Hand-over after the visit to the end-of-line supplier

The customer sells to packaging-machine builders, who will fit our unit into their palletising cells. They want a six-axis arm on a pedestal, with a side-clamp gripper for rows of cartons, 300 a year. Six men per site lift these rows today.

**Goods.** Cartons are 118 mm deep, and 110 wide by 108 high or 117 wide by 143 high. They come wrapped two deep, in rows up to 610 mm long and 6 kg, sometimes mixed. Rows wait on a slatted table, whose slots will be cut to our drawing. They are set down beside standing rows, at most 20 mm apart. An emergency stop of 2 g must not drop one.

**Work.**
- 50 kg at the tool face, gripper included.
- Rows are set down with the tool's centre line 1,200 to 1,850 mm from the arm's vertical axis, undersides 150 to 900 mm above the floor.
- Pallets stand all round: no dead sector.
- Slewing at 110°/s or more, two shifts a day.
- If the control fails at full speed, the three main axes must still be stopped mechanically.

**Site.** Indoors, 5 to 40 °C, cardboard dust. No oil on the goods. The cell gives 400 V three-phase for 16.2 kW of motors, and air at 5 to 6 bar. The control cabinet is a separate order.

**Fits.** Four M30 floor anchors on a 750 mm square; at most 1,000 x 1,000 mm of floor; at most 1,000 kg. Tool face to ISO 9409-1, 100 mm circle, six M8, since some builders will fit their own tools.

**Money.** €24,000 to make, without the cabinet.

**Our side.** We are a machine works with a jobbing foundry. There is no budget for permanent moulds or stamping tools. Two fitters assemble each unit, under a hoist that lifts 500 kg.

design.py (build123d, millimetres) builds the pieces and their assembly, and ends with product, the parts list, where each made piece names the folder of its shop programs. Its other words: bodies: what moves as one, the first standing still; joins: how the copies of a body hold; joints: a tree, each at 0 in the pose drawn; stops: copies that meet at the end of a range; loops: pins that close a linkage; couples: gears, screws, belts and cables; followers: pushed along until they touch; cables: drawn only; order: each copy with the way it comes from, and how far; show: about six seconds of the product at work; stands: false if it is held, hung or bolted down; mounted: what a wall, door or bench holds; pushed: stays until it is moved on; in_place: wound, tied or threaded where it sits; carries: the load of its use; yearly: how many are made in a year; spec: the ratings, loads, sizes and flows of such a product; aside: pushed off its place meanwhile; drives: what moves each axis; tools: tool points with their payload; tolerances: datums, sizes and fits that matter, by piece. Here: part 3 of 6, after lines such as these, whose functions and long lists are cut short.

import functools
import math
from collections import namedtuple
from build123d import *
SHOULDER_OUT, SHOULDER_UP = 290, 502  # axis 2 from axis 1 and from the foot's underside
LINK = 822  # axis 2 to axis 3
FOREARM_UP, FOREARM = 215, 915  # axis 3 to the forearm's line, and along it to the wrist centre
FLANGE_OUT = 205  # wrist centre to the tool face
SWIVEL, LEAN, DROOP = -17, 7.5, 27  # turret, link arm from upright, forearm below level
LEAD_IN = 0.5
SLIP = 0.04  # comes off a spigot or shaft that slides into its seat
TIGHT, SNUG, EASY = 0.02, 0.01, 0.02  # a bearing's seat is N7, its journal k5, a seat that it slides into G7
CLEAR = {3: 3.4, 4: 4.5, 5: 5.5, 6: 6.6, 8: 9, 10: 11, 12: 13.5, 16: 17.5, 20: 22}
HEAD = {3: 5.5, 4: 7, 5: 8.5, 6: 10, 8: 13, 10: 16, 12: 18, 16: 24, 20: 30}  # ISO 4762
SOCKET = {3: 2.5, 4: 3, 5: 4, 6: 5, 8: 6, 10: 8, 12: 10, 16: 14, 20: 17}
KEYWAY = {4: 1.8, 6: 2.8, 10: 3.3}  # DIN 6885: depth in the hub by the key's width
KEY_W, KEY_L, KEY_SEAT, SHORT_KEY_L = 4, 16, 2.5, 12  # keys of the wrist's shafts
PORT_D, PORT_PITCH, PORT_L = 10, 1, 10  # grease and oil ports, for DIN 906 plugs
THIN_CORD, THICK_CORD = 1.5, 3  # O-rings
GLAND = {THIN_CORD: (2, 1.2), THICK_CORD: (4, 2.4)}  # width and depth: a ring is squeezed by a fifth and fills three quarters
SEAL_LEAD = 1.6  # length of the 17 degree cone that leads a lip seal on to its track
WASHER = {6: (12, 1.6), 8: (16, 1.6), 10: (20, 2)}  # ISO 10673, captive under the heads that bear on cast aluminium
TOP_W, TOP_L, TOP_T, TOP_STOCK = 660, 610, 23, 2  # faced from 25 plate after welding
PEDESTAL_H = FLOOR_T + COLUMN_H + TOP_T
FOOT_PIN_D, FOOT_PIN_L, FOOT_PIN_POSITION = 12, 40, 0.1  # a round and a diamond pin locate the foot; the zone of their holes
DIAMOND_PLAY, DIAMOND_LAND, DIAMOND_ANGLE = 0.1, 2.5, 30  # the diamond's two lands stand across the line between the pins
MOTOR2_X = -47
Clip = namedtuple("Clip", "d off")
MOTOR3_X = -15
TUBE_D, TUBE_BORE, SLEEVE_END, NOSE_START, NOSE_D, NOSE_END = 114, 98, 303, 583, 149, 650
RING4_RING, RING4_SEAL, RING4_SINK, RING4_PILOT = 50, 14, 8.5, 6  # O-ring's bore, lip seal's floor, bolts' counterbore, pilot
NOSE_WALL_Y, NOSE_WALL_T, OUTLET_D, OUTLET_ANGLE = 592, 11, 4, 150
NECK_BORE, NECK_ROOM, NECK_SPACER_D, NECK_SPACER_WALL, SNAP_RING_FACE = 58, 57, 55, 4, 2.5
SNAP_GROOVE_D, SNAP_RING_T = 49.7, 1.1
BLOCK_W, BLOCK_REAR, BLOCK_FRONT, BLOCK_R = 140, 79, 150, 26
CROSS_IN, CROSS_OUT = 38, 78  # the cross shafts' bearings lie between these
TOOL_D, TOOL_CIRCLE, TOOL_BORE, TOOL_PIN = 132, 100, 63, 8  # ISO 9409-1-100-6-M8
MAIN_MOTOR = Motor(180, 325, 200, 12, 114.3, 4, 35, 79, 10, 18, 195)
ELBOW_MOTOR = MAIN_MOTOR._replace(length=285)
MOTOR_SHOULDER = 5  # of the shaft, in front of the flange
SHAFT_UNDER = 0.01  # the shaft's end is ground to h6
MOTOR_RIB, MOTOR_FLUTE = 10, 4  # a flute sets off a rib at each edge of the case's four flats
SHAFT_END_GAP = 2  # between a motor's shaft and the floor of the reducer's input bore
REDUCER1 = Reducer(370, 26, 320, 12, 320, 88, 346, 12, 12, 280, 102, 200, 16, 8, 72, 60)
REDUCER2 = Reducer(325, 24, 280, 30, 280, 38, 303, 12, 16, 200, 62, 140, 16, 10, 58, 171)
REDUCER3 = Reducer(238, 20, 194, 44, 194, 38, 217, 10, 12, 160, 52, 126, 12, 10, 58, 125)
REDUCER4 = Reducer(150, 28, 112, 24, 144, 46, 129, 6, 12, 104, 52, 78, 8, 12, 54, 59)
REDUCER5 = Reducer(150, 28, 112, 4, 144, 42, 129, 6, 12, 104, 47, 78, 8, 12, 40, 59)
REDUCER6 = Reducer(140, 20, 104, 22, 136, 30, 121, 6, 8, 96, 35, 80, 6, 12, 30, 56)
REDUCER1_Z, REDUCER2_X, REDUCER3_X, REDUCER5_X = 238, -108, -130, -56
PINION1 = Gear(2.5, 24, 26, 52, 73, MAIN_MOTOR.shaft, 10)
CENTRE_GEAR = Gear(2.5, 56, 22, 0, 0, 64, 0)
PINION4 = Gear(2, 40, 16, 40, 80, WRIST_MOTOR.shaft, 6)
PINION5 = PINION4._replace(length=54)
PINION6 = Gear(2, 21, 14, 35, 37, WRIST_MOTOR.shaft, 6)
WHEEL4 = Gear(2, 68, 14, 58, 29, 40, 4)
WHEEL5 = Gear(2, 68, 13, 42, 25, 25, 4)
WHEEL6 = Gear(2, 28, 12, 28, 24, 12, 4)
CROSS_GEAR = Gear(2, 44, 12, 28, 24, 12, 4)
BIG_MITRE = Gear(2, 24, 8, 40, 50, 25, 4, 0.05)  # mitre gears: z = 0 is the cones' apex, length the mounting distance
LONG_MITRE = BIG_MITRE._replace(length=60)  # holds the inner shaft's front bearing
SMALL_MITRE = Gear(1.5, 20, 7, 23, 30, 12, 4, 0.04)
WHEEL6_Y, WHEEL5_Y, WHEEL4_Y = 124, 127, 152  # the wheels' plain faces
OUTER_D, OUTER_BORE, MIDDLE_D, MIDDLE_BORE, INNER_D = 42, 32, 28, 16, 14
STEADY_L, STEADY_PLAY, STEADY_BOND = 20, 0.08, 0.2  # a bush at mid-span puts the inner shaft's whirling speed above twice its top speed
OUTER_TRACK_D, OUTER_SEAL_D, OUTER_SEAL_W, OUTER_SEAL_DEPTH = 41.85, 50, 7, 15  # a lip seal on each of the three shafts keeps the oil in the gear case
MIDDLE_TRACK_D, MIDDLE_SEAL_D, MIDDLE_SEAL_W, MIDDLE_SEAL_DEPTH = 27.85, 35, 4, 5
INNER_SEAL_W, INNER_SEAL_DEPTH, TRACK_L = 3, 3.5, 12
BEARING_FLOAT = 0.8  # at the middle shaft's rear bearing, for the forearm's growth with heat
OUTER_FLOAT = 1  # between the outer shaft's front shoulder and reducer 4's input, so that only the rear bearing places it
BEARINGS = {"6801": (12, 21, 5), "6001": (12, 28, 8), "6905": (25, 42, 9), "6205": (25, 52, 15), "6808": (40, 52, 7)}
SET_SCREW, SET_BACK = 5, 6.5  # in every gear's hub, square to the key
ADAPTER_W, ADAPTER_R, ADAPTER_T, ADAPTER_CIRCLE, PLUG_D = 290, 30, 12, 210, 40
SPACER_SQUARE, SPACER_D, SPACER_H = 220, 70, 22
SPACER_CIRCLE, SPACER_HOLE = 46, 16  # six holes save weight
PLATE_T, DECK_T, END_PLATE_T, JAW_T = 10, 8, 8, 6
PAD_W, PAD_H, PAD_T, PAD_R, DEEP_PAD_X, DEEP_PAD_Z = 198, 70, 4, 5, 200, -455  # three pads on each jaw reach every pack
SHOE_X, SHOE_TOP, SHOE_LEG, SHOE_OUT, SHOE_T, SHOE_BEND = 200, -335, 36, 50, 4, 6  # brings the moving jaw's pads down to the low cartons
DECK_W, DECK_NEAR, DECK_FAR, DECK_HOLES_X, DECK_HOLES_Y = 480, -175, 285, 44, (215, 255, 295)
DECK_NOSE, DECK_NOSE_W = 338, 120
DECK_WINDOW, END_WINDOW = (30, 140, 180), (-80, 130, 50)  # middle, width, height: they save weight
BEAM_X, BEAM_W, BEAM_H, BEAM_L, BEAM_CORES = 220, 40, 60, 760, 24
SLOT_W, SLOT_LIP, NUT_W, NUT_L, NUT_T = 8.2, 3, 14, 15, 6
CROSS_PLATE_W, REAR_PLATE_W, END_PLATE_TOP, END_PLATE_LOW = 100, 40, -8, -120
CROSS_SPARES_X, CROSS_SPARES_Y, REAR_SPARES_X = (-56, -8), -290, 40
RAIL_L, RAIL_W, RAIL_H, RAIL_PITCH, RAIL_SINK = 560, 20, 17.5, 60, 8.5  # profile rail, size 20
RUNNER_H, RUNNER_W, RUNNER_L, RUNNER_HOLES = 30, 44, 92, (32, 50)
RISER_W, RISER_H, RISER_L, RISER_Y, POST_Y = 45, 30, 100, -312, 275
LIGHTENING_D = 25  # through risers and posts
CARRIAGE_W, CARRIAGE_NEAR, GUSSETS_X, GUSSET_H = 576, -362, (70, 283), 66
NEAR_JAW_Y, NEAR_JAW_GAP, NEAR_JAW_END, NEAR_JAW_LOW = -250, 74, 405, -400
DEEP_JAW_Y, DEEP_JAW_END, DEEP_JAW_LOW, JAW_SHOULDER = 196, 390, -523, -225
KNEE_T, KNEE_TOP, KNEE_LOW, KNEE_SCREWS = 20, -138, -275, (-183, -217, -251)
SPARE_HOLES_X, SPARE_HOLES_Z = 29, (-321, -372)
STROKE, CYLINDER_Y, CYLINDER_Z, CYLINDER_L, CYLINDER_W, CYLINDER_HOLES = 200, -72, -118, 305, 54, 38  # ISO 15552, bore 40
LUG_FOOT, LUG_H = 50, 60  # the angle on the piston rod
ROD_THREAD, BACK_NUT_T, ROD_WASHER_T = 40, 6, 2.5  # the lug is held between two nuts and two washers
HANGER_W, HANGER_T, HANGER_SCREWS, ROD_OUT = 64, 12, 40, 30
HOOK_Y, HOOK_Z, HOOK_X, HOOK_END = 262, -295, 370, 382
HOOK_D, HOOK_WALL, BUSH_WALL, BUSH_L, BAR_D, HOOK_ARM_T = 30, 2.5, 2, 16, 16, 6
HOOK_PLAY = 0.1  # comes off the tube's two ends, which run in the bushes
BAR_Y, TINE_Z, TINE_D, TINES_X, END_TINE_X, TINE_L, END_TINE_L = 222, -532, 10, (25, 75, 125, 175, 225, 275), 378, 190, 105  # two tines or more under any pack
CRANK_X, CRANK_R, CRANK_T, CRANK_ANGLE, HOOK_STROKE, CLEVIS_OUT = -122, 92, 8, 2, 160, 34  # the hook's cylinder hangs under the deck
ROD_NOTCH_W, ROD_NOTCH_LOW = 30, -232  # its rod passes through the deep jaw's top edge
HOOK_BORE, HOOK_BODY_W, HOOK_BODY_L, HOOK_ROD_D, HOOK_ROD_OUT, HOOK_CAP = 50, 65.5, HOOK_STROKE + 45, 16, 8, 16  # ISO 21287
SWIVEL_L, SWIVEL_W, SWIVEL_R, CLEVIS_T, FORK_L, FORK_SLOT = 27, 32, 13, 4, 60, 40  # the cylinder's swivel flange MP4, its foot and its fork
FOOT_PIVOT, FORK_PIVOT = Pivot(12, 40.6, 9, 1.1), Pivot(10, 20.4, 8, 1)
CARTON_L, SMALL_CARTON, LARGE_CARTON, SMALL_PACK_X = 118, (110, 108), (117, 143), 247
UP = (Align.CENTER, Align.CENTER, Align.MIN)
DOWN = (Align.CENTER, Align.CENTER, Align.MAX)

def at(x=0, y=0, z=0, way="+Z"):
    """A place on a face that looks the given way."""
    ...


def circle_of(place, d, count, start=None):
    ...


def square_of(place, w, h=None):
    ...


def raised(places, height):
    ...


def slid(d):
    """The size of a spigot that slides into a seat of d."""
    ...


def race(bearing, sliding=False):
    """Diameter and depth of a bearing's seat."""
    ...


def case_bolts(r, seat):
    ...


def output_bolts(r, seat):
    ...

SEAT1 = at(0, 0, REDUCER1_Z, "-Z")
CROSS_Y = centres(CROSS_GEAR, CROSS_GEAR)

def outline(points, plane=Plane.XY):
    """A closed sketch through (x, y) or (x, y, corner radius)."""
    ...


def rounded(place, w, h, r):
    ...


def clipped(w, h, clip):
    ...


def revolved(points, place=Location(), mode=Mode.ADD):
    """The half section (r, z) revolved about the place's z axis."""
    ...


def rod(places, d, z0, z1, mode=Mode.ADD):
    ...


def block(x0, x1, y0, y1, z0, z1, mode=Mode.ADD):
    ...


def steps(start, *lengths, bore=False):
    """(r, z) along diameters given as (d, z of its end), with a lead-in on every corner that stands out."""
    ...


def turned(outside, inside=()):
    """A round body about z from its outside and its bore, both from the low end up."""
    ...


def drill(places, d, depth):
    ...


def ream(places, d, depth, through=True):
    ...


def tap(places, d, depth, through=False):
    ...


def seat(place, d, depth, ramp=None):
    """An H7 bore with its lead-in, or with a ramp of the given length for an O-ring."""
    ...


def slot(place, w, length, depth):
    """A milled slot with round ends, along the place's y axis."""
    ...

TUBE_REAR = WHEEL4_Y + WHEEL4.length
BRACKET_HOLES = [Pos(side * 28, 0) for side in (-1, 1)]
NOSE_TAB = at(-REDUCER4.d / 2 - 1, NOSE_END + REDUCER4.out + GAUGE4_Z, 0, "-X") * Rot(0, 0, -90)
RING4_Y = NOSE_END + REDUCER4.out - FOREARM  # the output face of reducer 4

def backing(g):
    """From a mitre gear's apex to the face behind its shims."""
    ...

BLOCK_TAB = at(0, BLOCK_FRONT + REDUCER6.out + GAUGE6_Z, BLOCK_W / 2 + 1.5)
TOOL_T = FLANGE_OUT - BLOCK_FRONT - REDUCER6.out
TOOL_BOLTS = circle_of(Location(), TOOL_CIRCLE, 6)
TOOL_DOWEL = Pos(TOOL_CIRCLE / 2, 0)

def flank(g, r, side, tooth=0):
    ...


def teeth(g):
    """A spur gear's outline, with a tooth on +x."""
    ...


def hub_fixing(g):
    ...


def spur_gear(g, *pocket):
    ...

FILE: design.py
def mitre_gear(g):
    """A stock straight mitre gear; its teeth have the shape of the equivalent spur gear's."""
    cone = g.module * g.teeth / math.sqrt(2)
    spur = g._replace(teeth=g.teeth * math.sqrt(2))
    point = lambda s, h: (s * (1 + h * g.module / cone) / math.sqrt(2), s * (1 - h * g.module / cone) / math.sqrt(2))
    toe, heel, back = point(cone - g.width - 0.2, -1.25), point(cone + 0.2, -1.25), point(cone + 0.2, -2.2)
    with BuildPart() as gear:
        revolved([(g.bore / 2, toe[1]), toe, heel, back, (g.hub / 2, back[1]), (g.hub / 2, g.length - 1), (g.bore / 2 + 1.4, g.length - 1), (g.bore / 2 + 1.4, g.length), (g.bore / 2, g.length)])
        sections = []
        for s in (cone - g.width, cone):
            sides = [[(flank(spur, cone + h * g.module, side) - Vector(cone, 0)) * (s / cone) for h in (-1.6, 0, 1)] for side in (-1, 1)]
            rim = Wire([*[Edge.make_three_point_arc(*side) for side in sides], *[Edge.make_line(sides[0][k], sides[1][k]) for k in (0, 2)]])
            sections.append(Rot(0, 45, 0) * Pos(0, 0, s) * Face(rim))
        with PolarLocations(0, g.teeth):
            add(Solid.make_loft([section.outer_wire() for section in sections], ruled=True))
        hub_fixing(g)
    return gear.part


def make_pinion_1():
    return spur_gear(PINION1)


def make_pinion_4():
    return spur_gear(PINION4)


def make_pinion_5():
    return spur_gear(PINION5)


def make_pinion_6():
    return spur_gear(PINION6)


WHEEL4_POCKET = (race("6905", sliding=True)[0], BEARINGS["6905"][2] + BEARING_FLOAT)


def make_gear_4():
    return spur_gear(WHEEL4, WHEEL4_POCKET)


def make_gear_5():
    return spur_gear(WHEEL5)


def make_gear_6():
    return spur_gear(WHEEL6)


def make_cross_gear():
    return spur_gear(CROSS_GEAR)


def make_large_mitre_gear():
    return mitre_gear(BIG_MITRE)


def make_long_mitre_gear():
    d, wide = race("6001", sliding=True)
    with BuildPart() as gear:
        add(mitre_gear(LONG_MITRE))
        rod([Location()], d, 0, backing(SMALL_MITRE) + wide, Mode.SUBTRACT)
    return gear.part


def make_small_mitre_gear():
    return mitre_gear(SMALL_MITRE)


# Along the nested shafts z counts from axis 3, along the cross shafts from the wrist's middle.
MITRE_END, MITRE_KEY = 11, 21  # a small mitre gear's shaft and key, from the apex
INNER_FRONT = FOREARM - backing(SMALL_MITRE) - BEARINGS["6001"][2]  # the shoulders under the front bearings
MIDDLE_FRONT = FOREARM - backing(LONG_MITRE) - BEARINGS["6205"][2]
MIDDLE_START, MIDDLE_REAR = WHEEL6_Y + 1, WHEEL4_Y + BEARINGS["6905"][2]
OUTER_START, OUTER_REAR, OUTER_FRONT = MIDDLE_REAR + 1, TUBE_REAR + BEARINGS["6808"][2], NOSE_END - REDUCER4.sunk - OUTER_FLOAT
INNER_BEARING_Y = MIDDLE_START + INNER_SEAL_DEPTH
WRIST_SEAL_Y = FOREARM + RING4_Y + RING4_SEAL
OUTER_TRACKS = ((OUTER_REAR, OUTER_REAR + TRACK_L), (NOSE_WALL_Y - TRACK_L, OUTER_FRONT))  # hardened and plunge-ground under the lip seals
MIDDLE_TRACKS = ((MIDDLE_REAR, MIDDLE_REAR + TRACK_L), (WRIST_SEAL_Y, WRIST_SEAL_Y + TRACK_L))
STEADY_Y = (WHEEL5_Y + INNER_FRONT - STEADY_L) / 2
OUTER_KEYS = (TUBE_REAR - SET_BACK, NOSE_END - 10)
MIDDLE_KEYS = (WHEEL5_Y + 16, FOREARM - 50)
INNER_KEYS = (WHEEL6_Y - 12, FOREARM - MITRE_KEY)
CROSS_SPACER_L = CROSS_IN - backing(SMALL_MITRE)  # a ring between each gear's hub and its bearing
CROSS_END = CROSS_OUT + CROSS_SPACER_L + CROSS_GEAR.length
CROSS_KEYS = (MITRE_KEY, CROSS_END - 12)


def key_places(d, heights):
    return [at(d / 2, 0, z, "+X") for z in heights]


def shaft(outside, inside, d, keys, lengths=(KEY_L, KEY_L)):
    with BuildPart() as part:
        turned(outside, inside)
        for place, length in zip(key_places(d, keys), lengths):
            slot(place, KEY_W - TIGHT, length, KEY_SEAT)  # P9
    return part.part


def coned(points, rear, front):
    """Draws out the chamfers on a shaft's two shoulders into cones for its lip seals."""
    crests = {rear + LEAD_IN: rear + SEAL_LEAD, front - LEAD_IN: front - SEAL_LEAD}
    return [(r, crests.get(z, z)) for r, z in points]


def make_outer_shaft():
    end, d, (rear, front) = NOSE_END + 5, WHEEL4.bore + SNUG, OUTER_TRACKS
    outside = steps(OUTER_START, (d, OUTER_REAR), (OUTER_TRACK_D, rear[1]), (OUTER_D, front[0]), (OUTER_TRACK_D, OUTER_FRONT), (slid(WHEEL4.bore), end))
    inside = steps(OUTER_START, (MIDDLE_SEAL_D, OUTER_START + MIDDLE_SEAL_DEPTH), (OUTER_BORE, end), bore=True)
    return shaft(coned(outside, OUTER_REAR, OUTER_FRONT), inside, d, OUTER_KEYS, (SHORT_KEY_L, KEY_L))


def make_middle_shaft():
    end, d, (mouth, wide), (rear, front) = INNER_FRONT - 1, WHEEL5.bore + SNUG, race("6801"), MIDDLE_TRACKS
    outside = steps(MIDDLE_START, (d, MIDDLE_REAR), (MIDDLE_TRACK_D, rear[1]), (MIDDLE_D, front[0]), (MIDDLE_TRACK_D, front[1]), (MIDDLE_D, MIDDLE_FRONT), (d, end))
    inside = steps(MIDDLE_START, (mouth, INNER_BEARING_Y + wide), (MIDDLE_BORE, end), bore=True)
    with BuildPart() as tube:
        add(shaft(coned(outside, MIDDLE_REAR, MIDDLE_FRONT), inside, d, MIDDLE_KEYS))
        drill([at(MIDDLE_D / 2, 0, STEADY_Y + STEADY_L / 2, "+X")], 3, MIDDLE_D / 2 - 6)  # the steady bush's retaining compound goes in here
    return tube.part


def make_steady_bush():
    with BuildPart() as bush:  # bonded into the middle shaft; the inner shaft runs in it, greased
        r, bore = (MIDDLE_BORE - STEADY_BOND) / 2, (INNER_D + STEADY_PLAY) / 2
        turned(*[[(a + lead, 0), (a, 1), (a, STEADY_L - 1), (a + lead, STEADY_L)] for a, lead in ((r, -0.3), (bore, 0.3))])
    return bush.part


def make_inner_shaft():
    d = WHEEL6.bore + SNUG
    return shaft(steps(WHEEL6_Y - WHEEL6.length, (d, INNER_BEARING_Y + BEARINGS["6801"][2]), (INNER_D, INNER_FRONT), (d, FOREARM - MITRE_END)), [], d, INNER_KEYS)


def make_cross_shaft():
    d = CROSS_GEAR.bore + SNUG
    return shaft(steps(MITRE_END, (d, CROSS_IN + 8), (16, CROSS_OUT - 8), (d, CROSS_END)), [], d, CROSS_KEYS)


# ================================================================ bought drives
PLUG_H = 38


def motor_bay(m):
    """Inside a motor: its bore, and where stator, brake and the bore itself end."""
    return m.frame - 26, round(0.62 * m.length), round(0.8 * m.length), m.length - 8


def motor_case(m):
    bore, _, _, end = motor_bay(m)
    half, notch = m.frame / 2 - 5, round(m.circle / math.sqrt(8) - HEAD[m.bolt] / 2 - 2)
    with BuildPart() as case:
        corner = [(half, notch, 4), (notch, notch, HEAD[m.bolt] / 2 + 1), (notch, half, 4)]
        extrude(outline([(*tuple(Vector(x, y).rotate(Axis.Z, 90 * k))[:2], r) for k in range(4) for x, y, r in corner]), m.length)
        chamfer(case.edges().group_by(Axis.Z)[-1], 3)
        rod([Rot(0, 0, 90 * k) * Pos(half, side * (notch - MOTOR_RIB)) for k in range(4) for side in (-1, 1)], MOTOR_FLUTE, 0, m.length, Mode.SUBTRACT)
        extrude(rounded(Location(), m.frame, m.frame, 10), m.flange)
        extrude(rounded(at(0, half, m.plug, "+Y"), 52, 52, 6), 5)
        extrude(rounded(at(0, half, m.plug, "+Y"), 42, 42, 7), PLUG_H)
        fillet(case.edges().group_by(Axis.Y)[-1], 4)
        rod([Location()], m.spigot - SLIP, -m.pilot, 0)
        rod([Location()], bore, m.flange, end, Mode.SUBTRACT)
        rod([Location()], m.shaft + 5.1, -m.pilot, m.flange, Mode.SUBTRACT)
        rod(circle_of(Location(), m.circle, 4), CLEAR[m.bolt], 0, m.flange, Mode.SUBTRACT)
    return case.part


def ring(d, bore, z0, z1):
    with BuildPart() as part:
        with BuildSketch(Plane.XY.offset(z0)):
            Circle(d / 2)
            Circle(bore / 2, mode=Mode.SUBTRACT)
        extrude(amount=z1 - z0)
    return part.part


def motor_stator(m):
    bore, stator, _, _ = motor_bay(m)
    return ring(bore, m.frame / 2 + 2, m.flange + 6, stator)


def motor_brake(m):
    bore, stator, brake, _ = motor_bay(m)
    return ring(bore, m.shaft + 5.1, stator + 12, brake)


def motor_encoder(m):
    _, _, brake, end = motor_bay(m)
    return ring(58, 10.1, brake, end - 6)


def motor_rotor(m):
    _, stator, brake, end = motor_bay(m)
    with BuildPart() as rotor:
        journal = m.shaft + 5
        turned(steps(-m.reach, (m.shaft - SHAFT_UNDER, -MOTOR_SHOULDER), (journal, m.flange + 0.1), (journal + 8, m.flange + 16), (m.frame / 2, stator - 10), (journal + 8, stator + 11.9), (journal, brake - 1), (10, end - 8)))
        with BuildSketch(Plane(at(0, 0, -m.reach / 2 - 4, "+X"))):  # its key
            SlotOverall(m.reach - 12, m.key, rotation=90)
        extrude(amount=m.shaft / 2 + KEYWAY[m.key] - 0.3)
    return rotor.part


def head_seat(r):
    """How far above the case's seat the heads of its bolts bear."""
    return r.flange if r.nose < r.circle else r.front - 7


def cord_of(r):
    """The cord of the O-ring on a reducer's spigot."""
    return THICK_CORD if r.spigot > 150 else THIN_CORD


def o_ring_place(r):
    return Pos(0, 0, -1.3 * cord_of(r))


def make_o_ring(bore, cord=THIN_CORD):
    with BuildPart() as o_ring:
        Torus((bore + cord) / 2, cord / 2)
    return o_ring.part


def make_spigot_ring(r):
    return make_o_ring(r.spigot - 2 * GLAND[cord_of(r)][1], cord_of(r))


def reducer_case(r):
    with BuildPart() as case:
        pins = (r.front - r.sunk) / 2  # the ring of pins lies between the two main bearings
        turned(steps(-r.sunk, (slid(r.spigot), 0), (r.d, r.flange), (r.nose, r.front)))
        if r is REDUCER6:
            extrude(rounded(Location(), r.d + 1, r.d + 1, BLOCK_R), r.flange)
        inner = slid(r.out_d) + 0.14
        bore = steps(-r.sunk, (inner, pins - 10), (inner - 8, pins + 10), (inner, r.front), bore=True)
        revolved([(0, -r.sunk), *bore, (0, r.front)], mode=Mode.SUBTRACT)
        wide, deep = GLAND[cord_of(r)]
        add(o_ring_place(r) * ring(r.spigot, r.spigot - 2 * deep, -wide / 2, wide / 2), mode=Mode.SUBTRACT)
        bolts = case_bolts(r, Location())
        rod(bolts, CLEAR[r.bolt], 0, head_seat(r), Mode.SUBTRACT)
        rod(bolts, HEAD[r.bolt] + 1, head_seat(r), r.front, Mode.SUBTRACT)
    return case.part


def reducer_output(r, through=0):
    with BuildPart() as output:
        pins, d = (r.front - r.sunk) / 2, slid(r.out_d)
        turned(steps(-r.sunk, (d, pins - 10.05), (d - 8, pins + 10.05), (d, r.out)))
        rod([Location()], r.bore, -r.sunk, r.out - 12, Mode.SUBTRACT)
        rod([Location()], r.bore + 6, 0, 8, Mode.SUBTRACT)  # the input's bearing
        if through:
            rod([Location()], through, 0, r.out, Mode.SUBTRACT)
        rod(output_bolts(r, Location()), r.out_bolt, -2 * r.out_bolt - 2, 0, Mode.SUBTRACT)
    return output.part


def output_threads(r):
    return [thread(r.out_bolt, p, 2 * r.out_bolt + 2) for p in output_bolts(r, Location())]


def input_journal(r, start):
    d = r.bore - 0.1
    turned(steps(start, (d, 0.05), (d + 6, 7.95), (d, r.out - 14)))


def socket_input(r, start, end, bore, key, through=0):
    """An input gear with a keyed bore from start to end."""
    with BuildPart() as gear:
        input_journal(r, start)
        rod([Location()], bore, start, end, Mode.SUBTRACT)
        block(0, bore / 2 + KEYWAY[key], -key / 2, key / 2, start, end, Mode.SUBTRACT)
        if through:
            rod([Location()], through, start, r.out, Mode.SUBTRACT)
    return gear.part


def stub_key(shoulder, d):
    return at(d / 2, 0, shoulder - KEY_L / 2 - 1.5, "+X")

def stub_input(r, shoulder, d):
    """An input shaft whose end has a keyseat for a mitre gear."""
    with BuildPart() as stub:
        input_journal(r, shoulder)
        rod([Location()], d, shoulder - KEY_L - 3, shoulder)
        slot(stub_key(shoulder, d), KEY_W - TIGHT, KEY_L, KEY_SEAT)
    return stub.part


def make_reducer_1_centre_gear():
    with BuildPart() as gear:
        input_journal(REDUCER1, -20)
        extrude(Pos(0, 0, -18) * teeth(CENTRE_GEAR), CENTRE_GEAR.width, dir=(0, 0, -1))
        rod([Location()], CENTRE_GEAR.bore, -50, REDUCER1.out, Mode.SUBTRACT)
    return gear.part


def make_reducer_2_input():
    return socket_input(REDUCER2, REDUCER2_X - MOTOR2_X + 12, REDUCER2_X - MOTOR2_X + MAIN_MOTOR.reach + SHAFT_END_GAP, MAIN_MOTOR.shaft, MAIN_MOTOR.key)


def make_reducer_3_input():
    return socket_input(REDUCER3, REDUCER3_X - MOTOR3_X + 20, REDUCER3_X - MOTOR3_X + ELBOW_MOTOR.reach + SHAFT_END_GAP, ELBOW_MOTOR.shaft, ELBOW_MOTOR.key)


def make_reducer_4_input():
    return socket_input(REDUCER4, -REDUCER4.sunk, 6, WHEEL4.bore, KEY_W, OUTER_BORE)


def make_reducer_5_input():
    return stub_input(REDUCER5, REDUCER5_X + backing(BIG_MITRE), BIG_MITRE.bore)


def make_reducer_6_input():
    return stub_input(REDUCER6, CROSS_Y + backing(SMALL_MITRE) - BLOCK_FRONT, SMALL_MITRE.bore)


# ================================================================ standard parts
def hexagon(z, across):
    with BuildSketch(Plane.XY.offset(z)) as sketch:
        RegularPolygon(across / 2, 6, major_radius=False)
    return sketch.sketch


def make_cap_screw(d, length):
    with BuildPart() as screw:
        tip, head = min(0.12 * d, 0.6), HEAD[d] / 2
        revolved([(0, -length), (d / 2 - tip, -length), (d / 2, tip - length), (d / 2, 0), (head, 0), (head, 0.9 * d), (head - 0.09 * d, d), (0, d)])
        extrude(hexagon(d, SOCKET[d]), -0.55 * d, mode=Mode.SUBTRACT)
    return screw.part


def make_washer_screw(d, length):
    """A cap screw with a captive washer, whose underside is z = 0."""
    across, thickness = WASHER[d]
    with BuildPart() as screw:
        add(Pos(0, 0, thickness) * make_cap_screw(d, length))
        rod([Location()], across, 0, thickness)
    return screw.part


def make_buffer(b):
    with BuildPart() as buffer:
        revolved([(0, -b.stud), (b.bolt / 2, -b.stud), (b.bolt / 2, 0), (b.d / 2, 0), (b.d / 2, b.h, 3), (0, b.h)])
    return buffer.part


def make_button_screw(d, length):
    with BuildPart() as screw:
        revolved([(0, -length), (d / 2 - 0.6, -length), (d / 2, 0.6 - length), (d / 2, 0), (0.95 * d, 0), (0.95 * d, 0.1 * d), (0.72 * d, 0.4 * d), (0.38 * d, 0.55 * d), (0, 0.55 * d)])
        extrude(hexagon(0.55 * d, 0.6 * d), -0.35 * d, mode=Mode.SUBTRACT)
    return screw.part


def make_set_screw(d, length):
    with BuildPart() as screw:
        revolved([(0, -length), (d / 2 - 0.6, -length), (d / 2, 0.6 - length), (d / 2, 0), (0, 0)])
        extrude(hexagon(0, d / 2), -0.4 * length, mode=Mode.SUBTRACT)
    return screw.part


def make_grease_plug():
    with BuildPart() as plug:
        turned(steps(-8, (PORT_D, 0)))
        extrude(hexagon(0, 5), -4, mode=Mode.SUBTRACT)
    return plug.part


def make_nut(d, across, height):
    with BuildPart() as nut:
        extrude(hexagon(0, across), height)
        rod([Location()], d, 0, height, Mode.SUBTRACT)
    return nut.part


def make_lock_nut():
    with BuildPart() as nut:  # M12 with a nylon insert
        add(make_nut(12, 18, 10.8))
        revolved([(6, 10.8), (8.45, 10.8), (7.2, 14.4), (6, 14.4)])
    return nut.part


def make_dowel(d, length):
    with BuildPart() as dowel:
        turned(steps(0, (d, length)))
    return dowel.part


def make_diamond_pin():
    head = FOOT_PIN_D - DIAMOND_PLAY
    x, y = DIAMOND_LAND / 2, math.sqrt(head**2 - DIAMOND_LAND**2) / 2
    relief = [(x, y), (x + y * math.tan(math.radians(DIAMOND_ANGLE)), 0), (x, -y), (head, -y), (head, y)]
    with BuildPart() as pin:
        turned(steps(0, (FOOT_PIN_D + TIGHT, TOP_T), (head, FOOT_PIN_L)))
        for turn in (0, 180):
            extrude(outline(relief, Plane(Pos(0, 0, TOP_T) * Rot(0, 0, turn))), FOOT_PIN_L - TOP_T, mode=Mode.SUBTRACT)
    return pin.part


def make_key(length=KEY_L):
    with BuildPart() as key:
        with BuildSketch(Plane.XY.offset(-KEY_SEAT)):
            SlotOverall(length, KEY_W, rotation=90)
        extrude(amount=KEY_W)
    return key.part


def make_bearing(name):
    """The inner and the outer ring of a sealed ball bearing."""
    bore, outside, width = BEARINGS[name]
    track = bore + 0.32 * (outside - bore)
    return ring(track, bore, 0, width), ring(outside, track + 0.1, 0, width)


def make_snap_ring():
    with BuildPart() as snap:
        add(ring(NECK_BORE - 0.3, SNAP_GROOVE_D, SNAP_RING_FACE - SNAP_RING_T, SNAP_RING_FACE))
        block(0, NECK_BORE, -2, 2, 0, SNAP_RING_FACE, Mode.SUBTRACT)
    return snap.part


def make_snap_ring_race():
    """The outer ring of a 6205 N with the groove for its snap ring (ISO 464)."""
    with BuildPart() as outer:
        add(make_bearing("6205")[1])
        add(ring(NECK_BORE, SNAP_GROOVE_D, SNAP_RING_FACE - SNAP_RING_T - 0.1, SNAP_RING_FACE), mode=Mode.SUBTRACT)
    return outer.part


def make_circlip():
    with BuildPart() as clip:
        add(ring(29.4, 24, 0, 1.2))
        block(0, 16, -3, 3, 0, 1.2, Mode.SUBTRACT)
    return clip.part


def make_lip_seal(bore, outside, width):
    with BuildPart() as seal:
        a, b = bore / 2, outside / 2
        t = width / 5
        revolved([(a + 0.7 * t, 0), (b, 0), (b, width), (b - t, width), (b - t, t), (a + 1.7 * t, t), (a + 1.4 * t, width - 0.7 * t), (a, width - t), (a, width - 1.7 * t)])
    return seal.part


# ================================================================ gripper
DECK_TOP = -ADAPTER_T - SPACER_H
BEAM_TOP = DECK_TOP - DECK_T
BEAM_LOW = BEAM_TOP - BEAM_H
JAW_TOP = BEAM_LOW - RUNNER_H - RISER_H
DEEP_BACK = DEEP_JAW_Y + JAW_T
KNEE_X = BEAM_X + RISER_W / 2 + KNEE_T / 2
SIDES = (-1, 1)
DECK_SCREWS_Y = [DECK_NEAR + 20 + 70 * k for k in range(7)]
CROSS_SCREWS_Y = [-BEAM_L / 2 + 30, -BEAM_L / 2 + 70]
REAR_SCREWS_Y = [BEAM_L / 2 - REAR_PLATE_W / 2]
RAIL_Y = (RAIL_L - BEAM_L) / 2
RAIL_SCREWS_Y = [RAIL_Y + RAIL_PITCH * (k - 4.5) for k in range(10)]
POST_SCREWS_Y, KNEE_BOLTS_Y, KNEE_BOLT_Z = [POST_Y - 40, POST_Y + 40], [POST_Y - 24, POST_Y + 24], -151
HANGERS_Y = (CYLINDER_Y - HANGER_T / 2, CYLINDER_Y + CYLINDER_L + HANGER_T / 2)
ROD_SHOULDER = CYLINDER_Y - ROD_OUT - STROKE
LUG_Y, LUG_SCREWS = ROD_SHOULDER - BACK_NUT_T - ROD_WASHER_T - PLATE_T, (20, 40)
GUSSET_TOP_SCREWS, GUSSET_JAW_SCREWS = (NEAR_JAW_Y - 28, NEAR_JAW_Y - 68), (JAW_TOP - PLATE_T - 22, JAW_TOP - PLATE_T - 46)
HOOK_SCREWS_Z = (HOOK_Z - 28, HOOK_Z + 28)
VALVES, VALVE_HOLES = Pos(150, -28), (36, 70)
RANGER, RANGER_HOLES = Pos(-105, -322), 52
CARTON_EYE = (335, -488)
EYE_BAND = Clip(5, 11)  # guides the carton sensor's lead down beyond the end of a row that stands behind the jaw
EYE_BOLT = (CARTON_EYE[0] - EYE_BAND.off, -380)
EYE_CLIP = at(EYE_BOLT[0], DEEP_BACK, EYE_BOLT[1], "+Y") * Rot(0, 0, 90)
CRANK_HUB = Vector(CRANK_X, HOOK_Y, HOOK_Z)
CRANK_PIN = CRANK_HUB + Vector(0, CRANK_R, 0).rotate(Axis.X, CRANK_ANGLE)
CLEVIS_Z, CLEVIS_HALF = BEAM_TOP - CLEVIS_OUT, SWIVEL_W / 2 + 0.1 + CLEVIS_T
HOOK_SPAN = SWIVEL_L + HOOK_BODY_L + HOOK_ROD_OUT + HOOK_STROKE + FORK_L
CLEVIS_PIN = Vector(CRANK_X, CRANK_PIN.Y - math.sqrt(HOOK_SPAN**2 - (CLEVIS_Z - CRANK_PIN.Z) ** 2), CLEVIS_Z)
CLEVIS_SCREWS_X = 30
CLEVIS_SCREWS = [Pos(CRANK_X + side * CLEVIS_SCREWS_X, CLEVIS_PIN.Y) for side in SIDES]
HOOK_ARM_X = HOOK_X - (PLATE_T + HOOK_ARM_T) / 2 - BUSH_WALL - 0.5
LOAD_Y, LOAD_Z = DEEP_JAW_Y - PAD_T - CARTON_L, TINE_Z + TINE_D / 2
GRIP = LOAD_Y - CARTON_L - NEAR_JAW_Y - JAW_T - SHOE_OUT - PAD_T  # the pads meet the cartons before the stroke ends
SHOES = [at(side * SHOE_X, NEAR_JAW_Y + JAW_T, SHOE_TOP, "+Y") for side in (-1, 0, 1)]
SHOE_SCREWS = [Pos(side * 70, 12) for side in SIDES]
SHOE_H = SHOE_LEG + SHOE_T + SHOE_BEND + PAD_H
DECK_AIR, DECK_SIGNAL, *DECK_SPARES = [Pos(side * DECK_HOLES_X, y) for side in SIDES for y in DECK_HOLES_Y]  # the gripper is unplugged here
DECK_BRACKET = Pos(-160, sum(DECK_HOLES_Y[:2]) / 2) * Rot(0, 0, 90)  # keeps the pull of hose and lead off their fittings
CLAMP_SWITCHES = [at(CYLINDER_W / 2 - 1.5, 0, -52 - closed, "+X") for closed in (0, GRIP)]
HOOK_PORTS = [at(HOOK_BODY_W / 2, 0, SWIVEL_L + z, "+X") for z in (HOOK_CAP / 2, HOOK_BODY_L - HOOK_CAP / 2)]
HOOK_SWITCHES = [at(HOOK_BODY_W / 2, 14, SWIVEL_L + (HOOK_BODY_L + side * HOOK_STROKE) / 2, "+X") for side in SIDES]


def crank_bearing(span):
    """The angle at the hook's shaft between the cylinder's two pins."""
    reach = (CLEVIS_PIN - CRANK_HUB).length
    return math.degrees(math.acos((reach**2 + CRANK_R**2 - span**2) / (2 * reach * CRANK_R)))


HOOK_SWING = crank_bearing(HOOK_SPAN) - crank_bearing(HOOK_SPAN - HOOK_STROKE)


def across(y):
    """Stands a plate, drawn in x and z, across the gripper: it reaches from y toward -y."""
    return Pos(0, y, 0) * Plane.XZ.location


def along(x, thickness):
    """Stands a plate, drawn in y and z, along the gripper with its middle at x."""
    return Pos(x - thickness / 2, 0, 0) * Plane.YZ.location


def both(x, ys, z, way="+Z"):
    return [at(side * x, y, z, way) for side in SIDES for y in ys]


def mirrored(half):
    return [*half, *[(-p[0], *p[1:]) for p in half[::-1]]]


def window(x, y, w, h, thickness):
    extrude(rounded(Pos(x, y), w, h, 20), thickness, mode=Mode.SUBTRACT)


def make_adapter_plate():
    with BuildPart() as plate:
        top = at(z=ADAPTER_T)
        extrude(rounded(Location(), ADAPTER_W, ADAPTER_W, ADAPTER_R), ADAPTER_T)
        seat(top, PLUG_D, ADAPTER_T + 0.5)
        drill(raised(TOOL_BOLTS, ADAPTER_T), CLEAR[8], ADAPTER_T)
        ream([top * TOOL_DOWEL], TOOL_PIN, ADAPTER_T)
        drill(circle_of(top, ADAPTER_CIRCLE, 8, 0), CLEAR[12], ADAPTER_T)
        drill(square_of(top, SPACER_SQUARE), CLEAR[12], ADAPTER_T)
    return plate.part


def make_centring_plug():
    with BuildPart() as plug:
        turned(steps(-10, (PLUG_D - SLIP, 0), (TOOL_BORE - SLIP, 6.9)), steps(-10, (26, 6.9), bore=True))
    return plug.part


def make_spacer():
    with BuildPart() as spacer:
        turned(steps(0, (SPACER_D, SPACER_H)), steps(0, (CLEAR[12], SPACER_H), bore=True))
        drill(circle_of(at(z=SPACER_H), SPACER_CIRCLE, 6), SPACER_HOLE, SPACER_H)
    return spacer.part


def make_deck():
    with BuildPart() as deck:
        extrude(outline(mirrored([(DECK_W / 2, DECK_NEAR, 5), (DECK_W / 2, DECK_FAR, 5), (DECK_NOSE_W / 2, DECK_NOSE, 60)])), DECK_T)
        window(0, *DECK_WINDOW, DECK_T)
        drill(square_of(at(z=DECK_T), SPACER_SQUARE), CLEAR[12], DECK_T)
        drill(both(BEAM_X, DECK_SCREWS_Y, DECK_T) + both(HANGER_SCREWS / 2, HANGERS_Y, DECK_T), CLEAR[6], DECK_T)
        drill(raised(DECK_SPARES, DECK_T), CLEAR[8], DECK_T)
        tap([DECK_BRACKET * p for p in raised(BRACKET_HOLES, DECK_T)], 5, DECK_T, through=True)
        drill(raised([DECK_AIR, DECK_SIGNAL], DECK_T), 16.2, DECK_T)
        tap(square_of(VALVES * at(z=DECK_T), *VALVE_HOLES), 5, DECK_T, through=True)
        tap(raised(CLEVIS_SCREWS, DECK_T), 6, DECK_T, through=True)
    return deck.part


def make_cross_plate():
    with BuildPart() as plate:
        extrude(outline(clipped(DECK_W, CROSS_PLATE_W, 12), Plane((0, (CROSS_PLATE_W - BEAM_L) / 2, 0))), DECK_T)
        drill(both(BEAM_X, CROSS_SCREWS_Y, DECK_T), CLEAR[6], DECK_T)
        drill([at(x, CROSS_SPARES_Y, DECK_T) for x in CROSS_SPARES_X], CLEAR[6], DECK_T)  # spare
    return plate.part


def make_rear_plate():
    with BuildPart() as plate:
        extrude(rounded(at(0, REAR_SCREWS_Y[0], 0), DECK_W, REAR_PLATE_W, 3), DECK_T)
        drill(both(BEAM_X, REAR_SCREWS_Y, DECK_T), CLEAR[6], DECK_T)
        drill(both(REAR_SPARES_X, REAR_SCREWS_Y, DECK_T), CLEAR[12], DECK_T)  # spare
    return plate.part


END_SCREWS = both(BEAM_X, [BEAM_TOP - BEAM_H / 2 + side * BEAM_CORES / 2 for side in SIDES], 0, "-Z")


def make_end_plate():
    with BuildPart() as plate:
        half = DECK_W / 2 + 4
        extrude(outline(mirrored([(45, END_PLATE_LOW - 15, 5), (60, END_PLATE_LOW, 5), (half, END_PLATE_LOW, 4), (half, END_PLATE_TOP, 4)])), END_PLATE_T)
        for side in SIDES:
            window(side * half / 2, *END_WINDOW, END_PLATE_T)
        drill(END_SCREWS, CLEAR[8], END_PLATE_T)
        drill([at(x, END_PLATE_TOP - 12, END_PLATE_T) for x in (-90, -30, 30, 90)], CLEAR[8], END_PLATE_T)  # spare
    return plate.part


def beam_section():
    """The outline and the hollows of the 40 x 60 profile, with a slot in each face."""
    points, wall = [], 2.2
    mouth, wide, deep = SLOT_W / 2, NUT_W / 2 + 0.3, SLOT_LIP + NUT_T + 2
    for k, (out, half) in enumerate([(BEAM_W / 2, BEAM_H / 2), (BEAM_H / 2, BEAM_W / 2)] * 2):
        side = [(out, 2 - half), (out, -mouth), (out - SLOT_LIP, -mouth), (out - SLOT_LIP, -wide), (out - deep, -wide)]
        points += [tuple(Vector(p).rotate(Axis.Z, 90 * k))[:2] for p in side + [(x, -y) for x, y in side[::-1]]]
    near, core, under, x, y = wide + wall, 6.5, BEAM_H / 2 - deep - wall, BEAM_W / 2 - wall, BEAM_H / 2 - wall
    corner = [(core, near), (x, near), (x, y), (near, y), (near, under), (core, under)]
    return points, [*[[(i * u, j * v) for u, v in corner] for i in SIDES for j in SIDES], mirrored([(core, -5), (core, 5)])]


def make_beam():
    points, hollows = beam_section()
    with BuildPart() as beam:
        with BuildSketch():
            add(outline(points))
            for hollow in hollows:
                add(outline(hollow), mode=Mode.SUBTRACT)
        extrude(amount=BEAM_L)
        tap([at(0, side * BEAM_CORES / 2, 0, "-Z") for side in SIDES], 8, 20)
    return beam.part


def nut_strip(length, middle, d, ys):
    with BuildPart() as strip:
        Box(NUT_W, length, NUT_T, align=DOWN)
        tap([at(0, y - middle) for y in ys], d, NUT_T, through=True)
    return strip.part


def make_slot_nut(d):
    return nut_strip(NUT_L, 0, d, [0])


def make_post_nut():
    return nut_strip(RISER_L + 6, POST_Y, 6, POST_SCREWS_Y)


def rail_section(play=0):
    w, n, h = RAIL_W / 2 + play, RAIL_W / 2 - 2.5 + play, RAIL_H
    return outline(mirrored([(w, -play), (w, 0.45 * h + play), (n, 0.58 * h + play), (n, 0.68 * h - play), (w, 0.8 * h - play), (w, h + play)]), Plane.XZ)


def make_guide_rail():
    with BuildPart() as rail:
        extrude(rail_section(), RAIL_L / 2, both=True)
        with Locations((0, 0, RAIL_H)):
            with GridLocations(1, RAIL_PITCH, 1, len(RAIL_SCREWS_Y)):
                CounterBoreHole(3, 4.75, RAIL_SINK)
    return rail.part


def make_guide_block():
    with BuildPart() as runner:
        block(-RUNNER_W / 2, RUNNER_W / 2, -33, 33, 4.6, RUNNER_H)
        block(0.6 - RUNNER_W / 2, RUNNER_W / 2 - 0.6, -RUNNER_L / 2, RUNNER_L / 2, 4.6, RUNNER_H - 1.2)
        extrude(rail_section(0.05), RUNNER_L, both=True, mode=Mode.SUBTRACT)
        rod(square_of(at(z=RUNNER_H), *RUNNER_HOLES), 5, -6.5, 0, Mode.SUBTRACT)
    return runner.part


def make_riser():
    with BuildPart() as riser:
        Box(RISER_W, RISER_L, RISER_H, align=UP)
        drill(square_of(at(z=RISER_H), *RUNNER_HOLES), CLEAR[5], RISER_H)
        drill([at(z=RISER_H)], LIGHTENING_D, RISER_H)
    return riser.part


def make_post():
    with BuildPart() as post:
        height = BEAM_LOW - JAW_TOP
        Box(RISER_W, RISER_L, height, align=UP)
        drill([at(0, y - POST_Y, height) for y in POST_SCREWS_Y], CLEAR[6], height)
        drill([at(z=height)], LIGHTENING_D, height)
        tap([at(RISER_W / 2, y - POST_Y, KNEE_BOLT_Z - JAW_TOP, "+X") for y in KNEE_BOLTS_Y], 10, 24)
    return post.part


def make_knee():
    with BuildPart() as knee:
        back = POST_Y + RISER_L / 2
        extrude(outline([(DEEP_BACK, KNEE_LOW), (DEEP_BACK + 62, KNEE_LOW, 4), (back, JAW_TOP - 6, 4), (back, KNEE_TOP, 3), (DEEP_BACK + 34, KNEE_TOP, 3), (DEEP_BACK + 34, JAW_TOP - 4, 4), (DEEP_BACK, JAW_TOP - 4)]), KNEE_T)
        drill([at(y, KNEE_BOLT_Z, KNEE_T) for y in KNEE_BOLTS_Y], CLEAR[10], KNEE_T)
        tap([at(DEEP_BACK, z, KNEE_T / 2, "-X") for z in KNEE_SCREWS], 8, 17)
    return knee.part


def make_deep_jaw():
    with BuildPart() as jaw:
        extrude(outline(mirrored([(DEEP_JAW_END, DEEP_JAW_LOW, 4), (DEEP_JAW_END, JAW_SHOULDER, 4), (KNEE_X + KNEE_T / 2, JAW_TOP - 4, 4)])), JAW_T)
        extrude(rounded(Pos(CRANK_X, JAW_TOP), ROD_NOTCH_W, 2 * (JAW_TOP - ROD_NOTCH_LOW), 8), JAW_T, mode=Mode.SUBTRACT)
        drill(both(KNEE_X, KNEE_SCREWS, JAW_T), CLEAR[8], JAW_T)
        drill(both(KNEE_X, SPARE_HOLES_Z, JAW_T) + both(SPARE_HOLES_X, SPARE_HOLES_Z, JAW_T), CLEAR[10], JAW_T)
        drill(both(HOOK_X, HOOK_SCREWS_Z, JAW_T), CLEAR[5], JAW_T)
        drill([at(*CARTON_EYE, JAW_T)], 16.2, JAW_T)
        tap([at(*EYE_BOLT, JAW_T)], 6, JAW_T, through=True)
    return jaw.part


def make_shallow_jaw():
    with BuildPart() as jaw:
        inner = NEAR_JAW_GAP / 2
        extrude(outline([(inner, NEAR_JAW_LOW, 4), (NEAR_JAW_END, NEAR_JAW_LOW, 4), (NEAR_JAW_END, JAW_SHOULDER, 4), (CARRIAGE_W / 2, JAW_TOP, 4), (inner, JAW_TOP, 4)]), JAW_T)
        drill([at(x, z, JAW_T) for x in GUSSETS_X for z in GUSSET_JAW_SCREWS], CLEAR[6], JAW_T)
        tap([at(SHOE_X, SHOE_TOP, 0, "-Z") * p for p in SHOE_SCREWS] + [at(0, SHOE_TOP, 0, "-Z") * SHOE_SCREWS[1]], 6, JAW_T, through=True)  # the middle shoe bridges both plates
    return jaw.part


def make_jaw_shoe():
    with BuildPart() as shoe:
        t, web, inner, outer = SHOE_T, SHOE_LEG + SHOE_T, SHOE_BEND, SHOE_BEND + SHOE_T
        section = [(0, 0), (web, 0, outer), (web, SHOE_OUT - t, inner), (SHOE_H, SHOE_OUT - t), (SHOE_H, SHOE_OUT), (SHOE_LEG, SHOE_OUT, outer), (SHOE_LEG, t, inner), (0, t)]
        extrude(outline(section, Plane.YZ), PAD_W / 2, both=True)
        drill(raised(SHOE_SCREWS, t), CLEAR[6], t)
    return shoe.part


def make_jaw_pad():
    with BuildPart() as pad:
        extrude(rounded(Location(), PAD_W, PAD_H, PAD_R), PAD_T)
    return pad.part


RUNNER_SCREWS = [p for side in SIDES for p in square_of(at(side * BEAM_X, RISER_Y, 0, "-Z"), *RUNNER_HOLES)]
GUSSET_SCREWS = [p for x in GUSSETS_X for p in both(x, GUSSET_TOP_SCREWS, PLATE_T)]
RANGER_SCREWS = [RANGER * Pos(0, side * RANGER_HOLES / 2) for side in SIDES]


def make_carriage_plate():
    with BuildPart() as plate:
        extrude(outline(mirrored([(CARRIAGE_W / 2 + 2, CARRIAGE_NEAR, 3), (CARRIAGE_W / 2 + 2, NEAR_JAW_Y, 3)])), PLATE_T)
        drill(RUNNER_SCREWS, CLEAR[5], PLATE_T)
        drill(GUSSET_SCREWS, CLEAR[6], PLATE_T)
        drill(both(HANGER_SCREWS / 2, [LUG_Y + y for y in LUG_SCREWS], PLATE_T), CLEAR[6], PLATE_T)
        drill([RANGER * at(z=PLATE_T)], 30, PLATE_T)  # the height sensor looks down through this
        tap(raised(RANGER_SCREWS, PLATE_T), 5, PLATE_T, through=True)
    return plate.part


def make_gusset():
    with BuildPart() as gusset:
        top = JAW_TOP - PLATE_T
        extrude(outline([(CARRIAGE_NEAR + 4, top), (CARRIAGE_NEAR + 4, top - 8, 2), (NEAR_JAW_Y - 14, top - GUSSET_H, 2), (NEAR_JAW_Y, top - GUSSET_H), (NEAR_JAW_Y, top)]), HANGER_T)
        tap([at(y, top, HANGER_T / 2, "+Y") for y in GUSSET_TOP_SCREWS] + [at(NEAR_JAW_Y, z, HANGER_T / 2, "+X") for z in GUSSET_JAW_SCREWS], 6, 13)
    return gusset.part


def make_cylinder_hanger():
    with BuildPart() as hanger:
        extrude(outline(mirrored([(HANGER_W / 2, CYLINDER_Z - 30, 6), (HANGER_W / 2, BEAM_TOP)])), HANGER_T)
        drill([at(0, CYLINDER_Z, HANGER_T)], 35.4, HANGER_T)
        drill(square_of(at(0, CYLINDER_Z, HANGER_T), CYLINDER_HOLES), CLEAR[6], HANGER_T)
        tap(both(HANGER_SCREWS / 2, [BEAM_TOP], HANGER_T / 2, "+Y"), 6, 14)
    return hanger.part


def make_rod_lug():
    """A length of angle: the piston rod passes through its upright leg."""
    with BuildPart() as lug:
        extrude(outline([(0, 0), (LUG_FOOT, 0), (LUG_FOOT, PLATE_T), (PLATE_T, PLATE_T), (PLATE_T, LUG_H), (0, LUG_H)], Plane.YZ), HANGER_W / 2, both=True)
        drill([at(0, 0, CYLINDER_Z - JAW_TOP, "-Y")], CLEAR[12], PLATE_T)
        tap(both(HANGER_SCREWS / 2, LUG_SCREWS, PLATE_T), 6, PLATE_T, through=True)
    return lug.part


def cylinder_switches(places):
    with Locations(*places):
        Box(6, 24, 5, align=UP)


def make_clamp_cylinder():
    cap = 33
    with BuildPart() as body:
        for z in (-cap, -CYLINDER_L):
            extrude(rounded(at(z=z), CYLINDER_W, CYLINDER_W, 5), cap)
            rod([at(CYLINDER_W / 2, 0, z + cap / 2, "+X")], 14, 0, 20)  # flow control with a push-in end
        extrude(rounded(Location(), CYLINDER_W - 3, CYLINDER_W - 3, 6.5), -CYLINDER_L)
        cylinder_switches(CLAMP_SWITCHES)
        rod([Location()], 35, -CYLINDER_L - 4, 21.3)
        rod([Location()], 40, cap - CYLINDER_L, -cap, Mode.SUBTRACT)
        rod([Location()], 16.2, -cap, 22, Mode.SUBTRACT)
        rod(CYLINDER_TAPS, 6, -16, 0, Mode.SUBTRACT)
    return body.part


CYLINDER_TAPS = square_of(at(), CYLINDER_HOLES) + square_of(at(0, 0, -CYLINDER_L, "-Z"), CYLINDER_HOLES)


def make_clamp_rod():
    with BuildPart() as piston:  # fully out
        turned(steps(STROKE + 33.1 - CYLINDER_L, (39.8, -33.1), (16, ROD_OUT + STROKE), (12, ROD_OUT + STROKE + ROD_THREAD)))
    return piston.part


def make_hook_cylinder():
    front = SWIVEL_L + HOOK_BODY_L
    with BuildPart() as body:  # its rear pivot is the x axis
        extrude(rounded(at(z=SWIVEL_L - 10), HOOK_BODY_W, HOOK_BODY_W, 8), HOOK_BODY_L + 10)
        block(-SWIVEL_W / 2, SWIVEL_W / 2, -SWIVEL_R, SWIVEL_R, 0, SWIVEL_L)
        rod([at(way="+X")], 2 * SWIVEL_R, -SWIVEL_W / 2, SWIVEL_W / 2)
        rod(HOOK_PORTS, 12, 0, 18)  # flow controls with push-in ends
        cylinder_switches(HOOK_SWITCHES)
        rod([at(way="+X")], FOOT_PIVOT.d + 0.06, -SWIVEL_W, SWIVEL_W, Mode.SUBTRACT)
        rod([Location()], HOOK_BORE, SWIVEL_L + HOOK_CAP, front - HOOK_CAP, Mode.SUBTRACT)
        rod([Location()], HOOK_ROD_D + 0.1, front - HOOK_CAP, front, Mode.SUBTRACT)
    return body.part


def make_hook_rod():
    end = HOOK_SPAN - FORK_L
    with BuildPart() as piston:  # fully out
        turned(steps(SWIVEL_L + HOOK_CAP + HOOK_STROKE + 0.1, (HOOK_BORE - 0.1, SWIVEL_L + HOOK_BODY_L - HOOK_CAP - 0.1), (HOOK_ROD_D, end)))
        rod([at(z=end)], 10, -20, 0, Mode.SUBTRACT)
    return piston.part


def make_rod_fork():
    with BuildPart() as fork:  # DIN 71752 G10 x 40 with a male thread; its pin is the x axis
        block(-10, 10, -10, 10, -FORK_SLOT - 6, 12)
        rod([Location()], 18, -FORK_L, -FORK_SLOT - 6)
        rod([at(z=-FORK_L)], 10, -16, 0)
        block(-5.1, 5.1, -10, 10, -FORK_SLOT, 12, Mode.SUBTRACT)
        rod([at(way="+X")], FORK_PIVOT.d, -10, 10, Mode.SUBTRACT)
    return fork.part


def make_clevis_foot():
    with BuildPart() as foot:  # its pin is the x axis
        block(-CLEVIS_SCREWS_X - 8, CLEVIS_SCREWS_X + 8, CLEVIS_OUT - CLEVIS_T, CLEVIS_OUT, -14, 14)
        for x in (-CLEVIS_HALF, CLEVIS_HALF - CLEVIS_T):
            extrude(outline([(-12, -11, 9), (CLEVIS_OUT, -14), (CLEVIS_OUT, 14), (-12, 11, 9)], Plane.YZ.offset(x)), CLEVIS_T)
        rod([at(way="+X")], FOOT_PIVOT.d, -CLEVIS_HALF, CLEVIS_HALF, Mode.SUBTRACT)
        rod(both(CLEVIS_SCREWS_X, [CLEVIS_OUT], 0, "+Y"), CLEAR[6], -CLEVIS_T, 0, Mode.SUBTRACT)
    return foot.part


def make_pivot_pin(p):
    with BuildPart() as pin:
        r, foot, top = (p.d - SLIP) / 2, p.groove / 2, p.grip + p.clip + 0.05
        revolved([(0, -2), (r + 2, -2), (r + 2, 0), (r, 0), (r, p.grip), (foot, p.grip), (foot, top), (r, top), (r, top + 1.5), (r - LEAD_IN, top + 2), (0, top + 2)])
    return pin.part


def make_pivot_clip(p):
    with BuildPart() as clip:
        add(ring(2 * p.groove, p.groove, 0, p.clip))
        block(0, p.groove, -0.43 * p.groove, 0.43 * p.groove, 0, p.clip, Mode.SUBTRACT)
    return clip.part


def make_hook_bracket():
    with BuildPart() as bracket:
        nose = HOOK_Y + 32
        extrude(outline([(DEEP_BACK, HOOK_Z - 42), (nose, HOOK_Z - 28, 24), (nose, HOOK_Z + 28, 24), (DEEP_BACK, HOOK_Z + 42)]), PLATE_T)
        seat(at(HOOK_Y, HOOK_Z, PLATE_T), HOOK_D + 2 * BUSH_WALL, PLATE_T + 0.5)
        tap([at(DEEP_BACK, z, PLATE_T / 2, "-X") for z in HOOK_SCREWS_Z], 5, 14)
    return bracket.part


def make_tube_plug():
    with BuildPart() as plug:
        r, grip = HOOK_D / 2, HOOK_D / 2 - HOOK_WALL + 0.04
        revolved([(0, 0), (grip - 1.5, 0), (grip - 1.5, -11), (grip - LEAD_IN, -11), (grip, -9), (grip, 0), (r, 0), (r, 2, 1), (0, 2)])
    return plug.part


def make_hook_bush():
    with BuildPart() as bush:
        r, t = HOOK_D / 2, BUSH_WALL
        revolved([(r + 0.04, -t), (r + 3 * t, -t), (r + 3 * t, 0), (r + t, 0), (r + t, BUSH_L - t), (r + 0.04, BUSH_L - t)])
    return bush.part


def make_hook_shaft():
    r, shoulder = (HOOK_D - HOOK_PLAY) / 2, HOOK_ARM_X + HOOK_ARM_T / 2
    journal = [(HOOK_D / 2, shoulder), (r, shoulder + LEAD_IN), (r, HOOK_END - LEAD_IN), (r - LEAD_IN, HOOK_END)]
    with BuildPart() as tube:
        turned([*[(x, -z) for x, z in journal[::-1]], *journal], steps(-HOOK_END, (HOOK_D - 2 * HOOK_WALL, HOOK_END), bore=True))
    return tube.part


def make_tine_bar():
    with BuildPart() as bar:
        Cylinder(BAR_D / 2, 2 * DEEP_JAW_END)
        drill([at(-BAR_D / 2, 0, side * x, "-X") for x in (*TINES_X, END_TINE_X) for side in SIDES], TINE_D + 0.1, BAR_D)
    return bar.part


def tine_wire(length):
    with BuildPart() as wire:
        Cylinder(TINE_D / 2, length, align=UP)
    return wire.part


def make_tine():
    return tine_wire(TINE_L)


def make_end_tine():
    return tine_wire(END_TINE_L)


def lever(end, width, eye, thickness):
    """A flat lever from a hub on the hook's shaft to an eye at the point end."""
    with BuildSketch() as sketch:
        SlotCenterPoint((Vector(HOOK_Y, HOOK_Z) + Vector(end)) / 2, end, width)
        for centre, d in (((HOOK_Y, HOOK_Z), HOOK_D + 14), (end, eye)):
            with Locations(centre):
                Circle(d / 2)
        fillet([v for edge in sketch.edges().filter_by(GeomType.LINE) for v in edge.vertices()], 10)
    extrude(sketch.sketch, thickness)
    drill([at(HOOK_Y, HOOK_Z, thickness)], HOOK_D + 0.2, thickness)


def make_hook_arm():
    with BuildPart() as arm:
        lever((BAR_Y, TINE_Z), 25, 30, HOOK_ARM_T)
        drill([at(BAR_Y, TINE_Z, HOOK_ARM_T)], BAR_D + 0.2, HOOK_ARM_T)
    return arm.part


def make_hook_crank():
    with BuildPart() as crank:
        lever((CRANK_PIN.Y, CRANK_PIN.Z), 18, 24, CRANK_T)
        ream([at(CRANK_PIN.Y, CRANK_PIN.Z, CRANK_T)], FORK_PIVOT.d, CRANK_T)
    return crank.part


def make_valve_terminal():
    with BuildPart() as terminal:
        extrude(rounded(Location(), 48, 82, 3), 22)
        for y in (-12, 12):
            block(-30, 30, y - 9, y + 9, 22, 49)
            block(30, 44, y - 9, y + 9, 24, 58)  # coil
        rod([at(-24, y, 11, "-X") for y in (-21, -7, 7, 21)] + [at(0, -41, 11, "-Y")], 12, 0, 12)
        rod(square_of(Location(), *VALVE_HOLES), CLEAR[5], 0, 22, Mode.SUBTRACT)
    return terminal.part


def make_height_sensor():
    with BuildPart() as sensor:
        extrude(rounded(Location(), 56, 72, 4), 37)
        chamfer(sensor.edges().group_by(Axis.Z)[-1], 2)
        rod([Location()], 14, 37, 46)
        rod([RANGER.inverse() * p for p in RANGER_SCREWS], CLEAR[5], 0, 37, Mode.SUBTRACT)
    return sensor.part


def make_carton_sensor():
    with BuildPart() as sensor:
        revolved([(0, -34), (8, -34), (8, 0), (24, 0), (24, 20, 4), (9, 20), (9, 22), (0, 22)])
        rod([at(-24, 0, 11, "-X")], 9, -1.5, 0, Mode.SUBTRACT)  # its window looks along the jaw at the end of the row, which is 610 wide at most
    return sensor.part


def pack(columns, carton):
    """Cartons wrapped two deep."""
    width, height = carton
    with BuildPart() as cartons:
        with GridLocations(width, CARTON_L + 1, columns, 2):
            Box(width - 2, CARTON_L - 1, height, align=UP)
        Box(columns * width - 8, 2 * CARTON_L - 6, height - 4, align=UP)
    return cartons.part


def make_twin_pack():
    return pack(1, SMALL_CARTON)


def make_six_pack():
    return pack(3, LARGE_CARTON)


BASE = Pos(0, 0, PEDESTAL_H)
TURRET = BASE * Rot(0, 0, SWIVEL)
UPPER_ARM = TURRET * Pos(0, SHOULDER_OUT, SHOULDER_UP) * Rot(-LEAN, 0, 0)
ELBOW = UPPER_ARM * Pos(0, 0, LINK) * Rot(LEAN - DROOP, 0, 0)
TUBE = ELBOW * Pos(0, 0, FOREARM_UP)

WRIST = TUBE * Pos(0, FOREARM, 0)
SWING = WRIST * Rot(DROOP - 90, 0, 0)
GRIPPER = Pos((SWING * Pos(0, FLANGE_OUT, 0)).position)
FLANGE = GRIPPER * at(0, 0, TOOL_T, "-Z")  # the output face of reducer 6
GAUGE_TABS = (TUBE * NOSE_TAB, SWING * BLOCK_TAB)
CARRIAGE = GRIPPER * Pos(0, 0, JAW_TOP - PLATE_T)
CYLINDER = GRIPPER * at(0, CYLINDER_Y, CYLINDER_Z, "-Y")
HOOK_CYLINDER = GRIPPER * Plane(CLEVIS_PIN, x_dir=(1, 0, 0), z_dir=CRANK_PIN - CLEVIS_PIN).location


def meshed(driver, a, place, b):
    """The place of gear b, turned about its axis so that its teeth fall between those of gear a."""
    one, two = driver.z_axis.direction, place.z_axis.direction
    parallel = abs(one.dot(two)) > 0.5
    gap = place.position - driver.position
    toward = gap - one * gap.dot(one) if parallel else two
    phase = lambda p, way: math.degrees(math.atan2(-way.dot(p.y_axis.direction), way.dot(p.x_axis.direction)))
    sense = -one.dot(two) if parallel else -1
    turn = sense * phase(driver, toward) * a.teeth / b.teeth + 180 / b.teeth - phase(place, -toward if parallel else one)
    return place * Rot(0, 0, turn % (360 / b.teeth))


def shouldered(rotor, g):
    """A pinion's place on its motor's shaft."""
    return rotor * Pos(0, 0, -MOTOR_SHOULDER - g.length)


def on_line(y):
    return TUBE * at(0, y, 0, "+Y")


CENTRE = TURRET * SEAT1
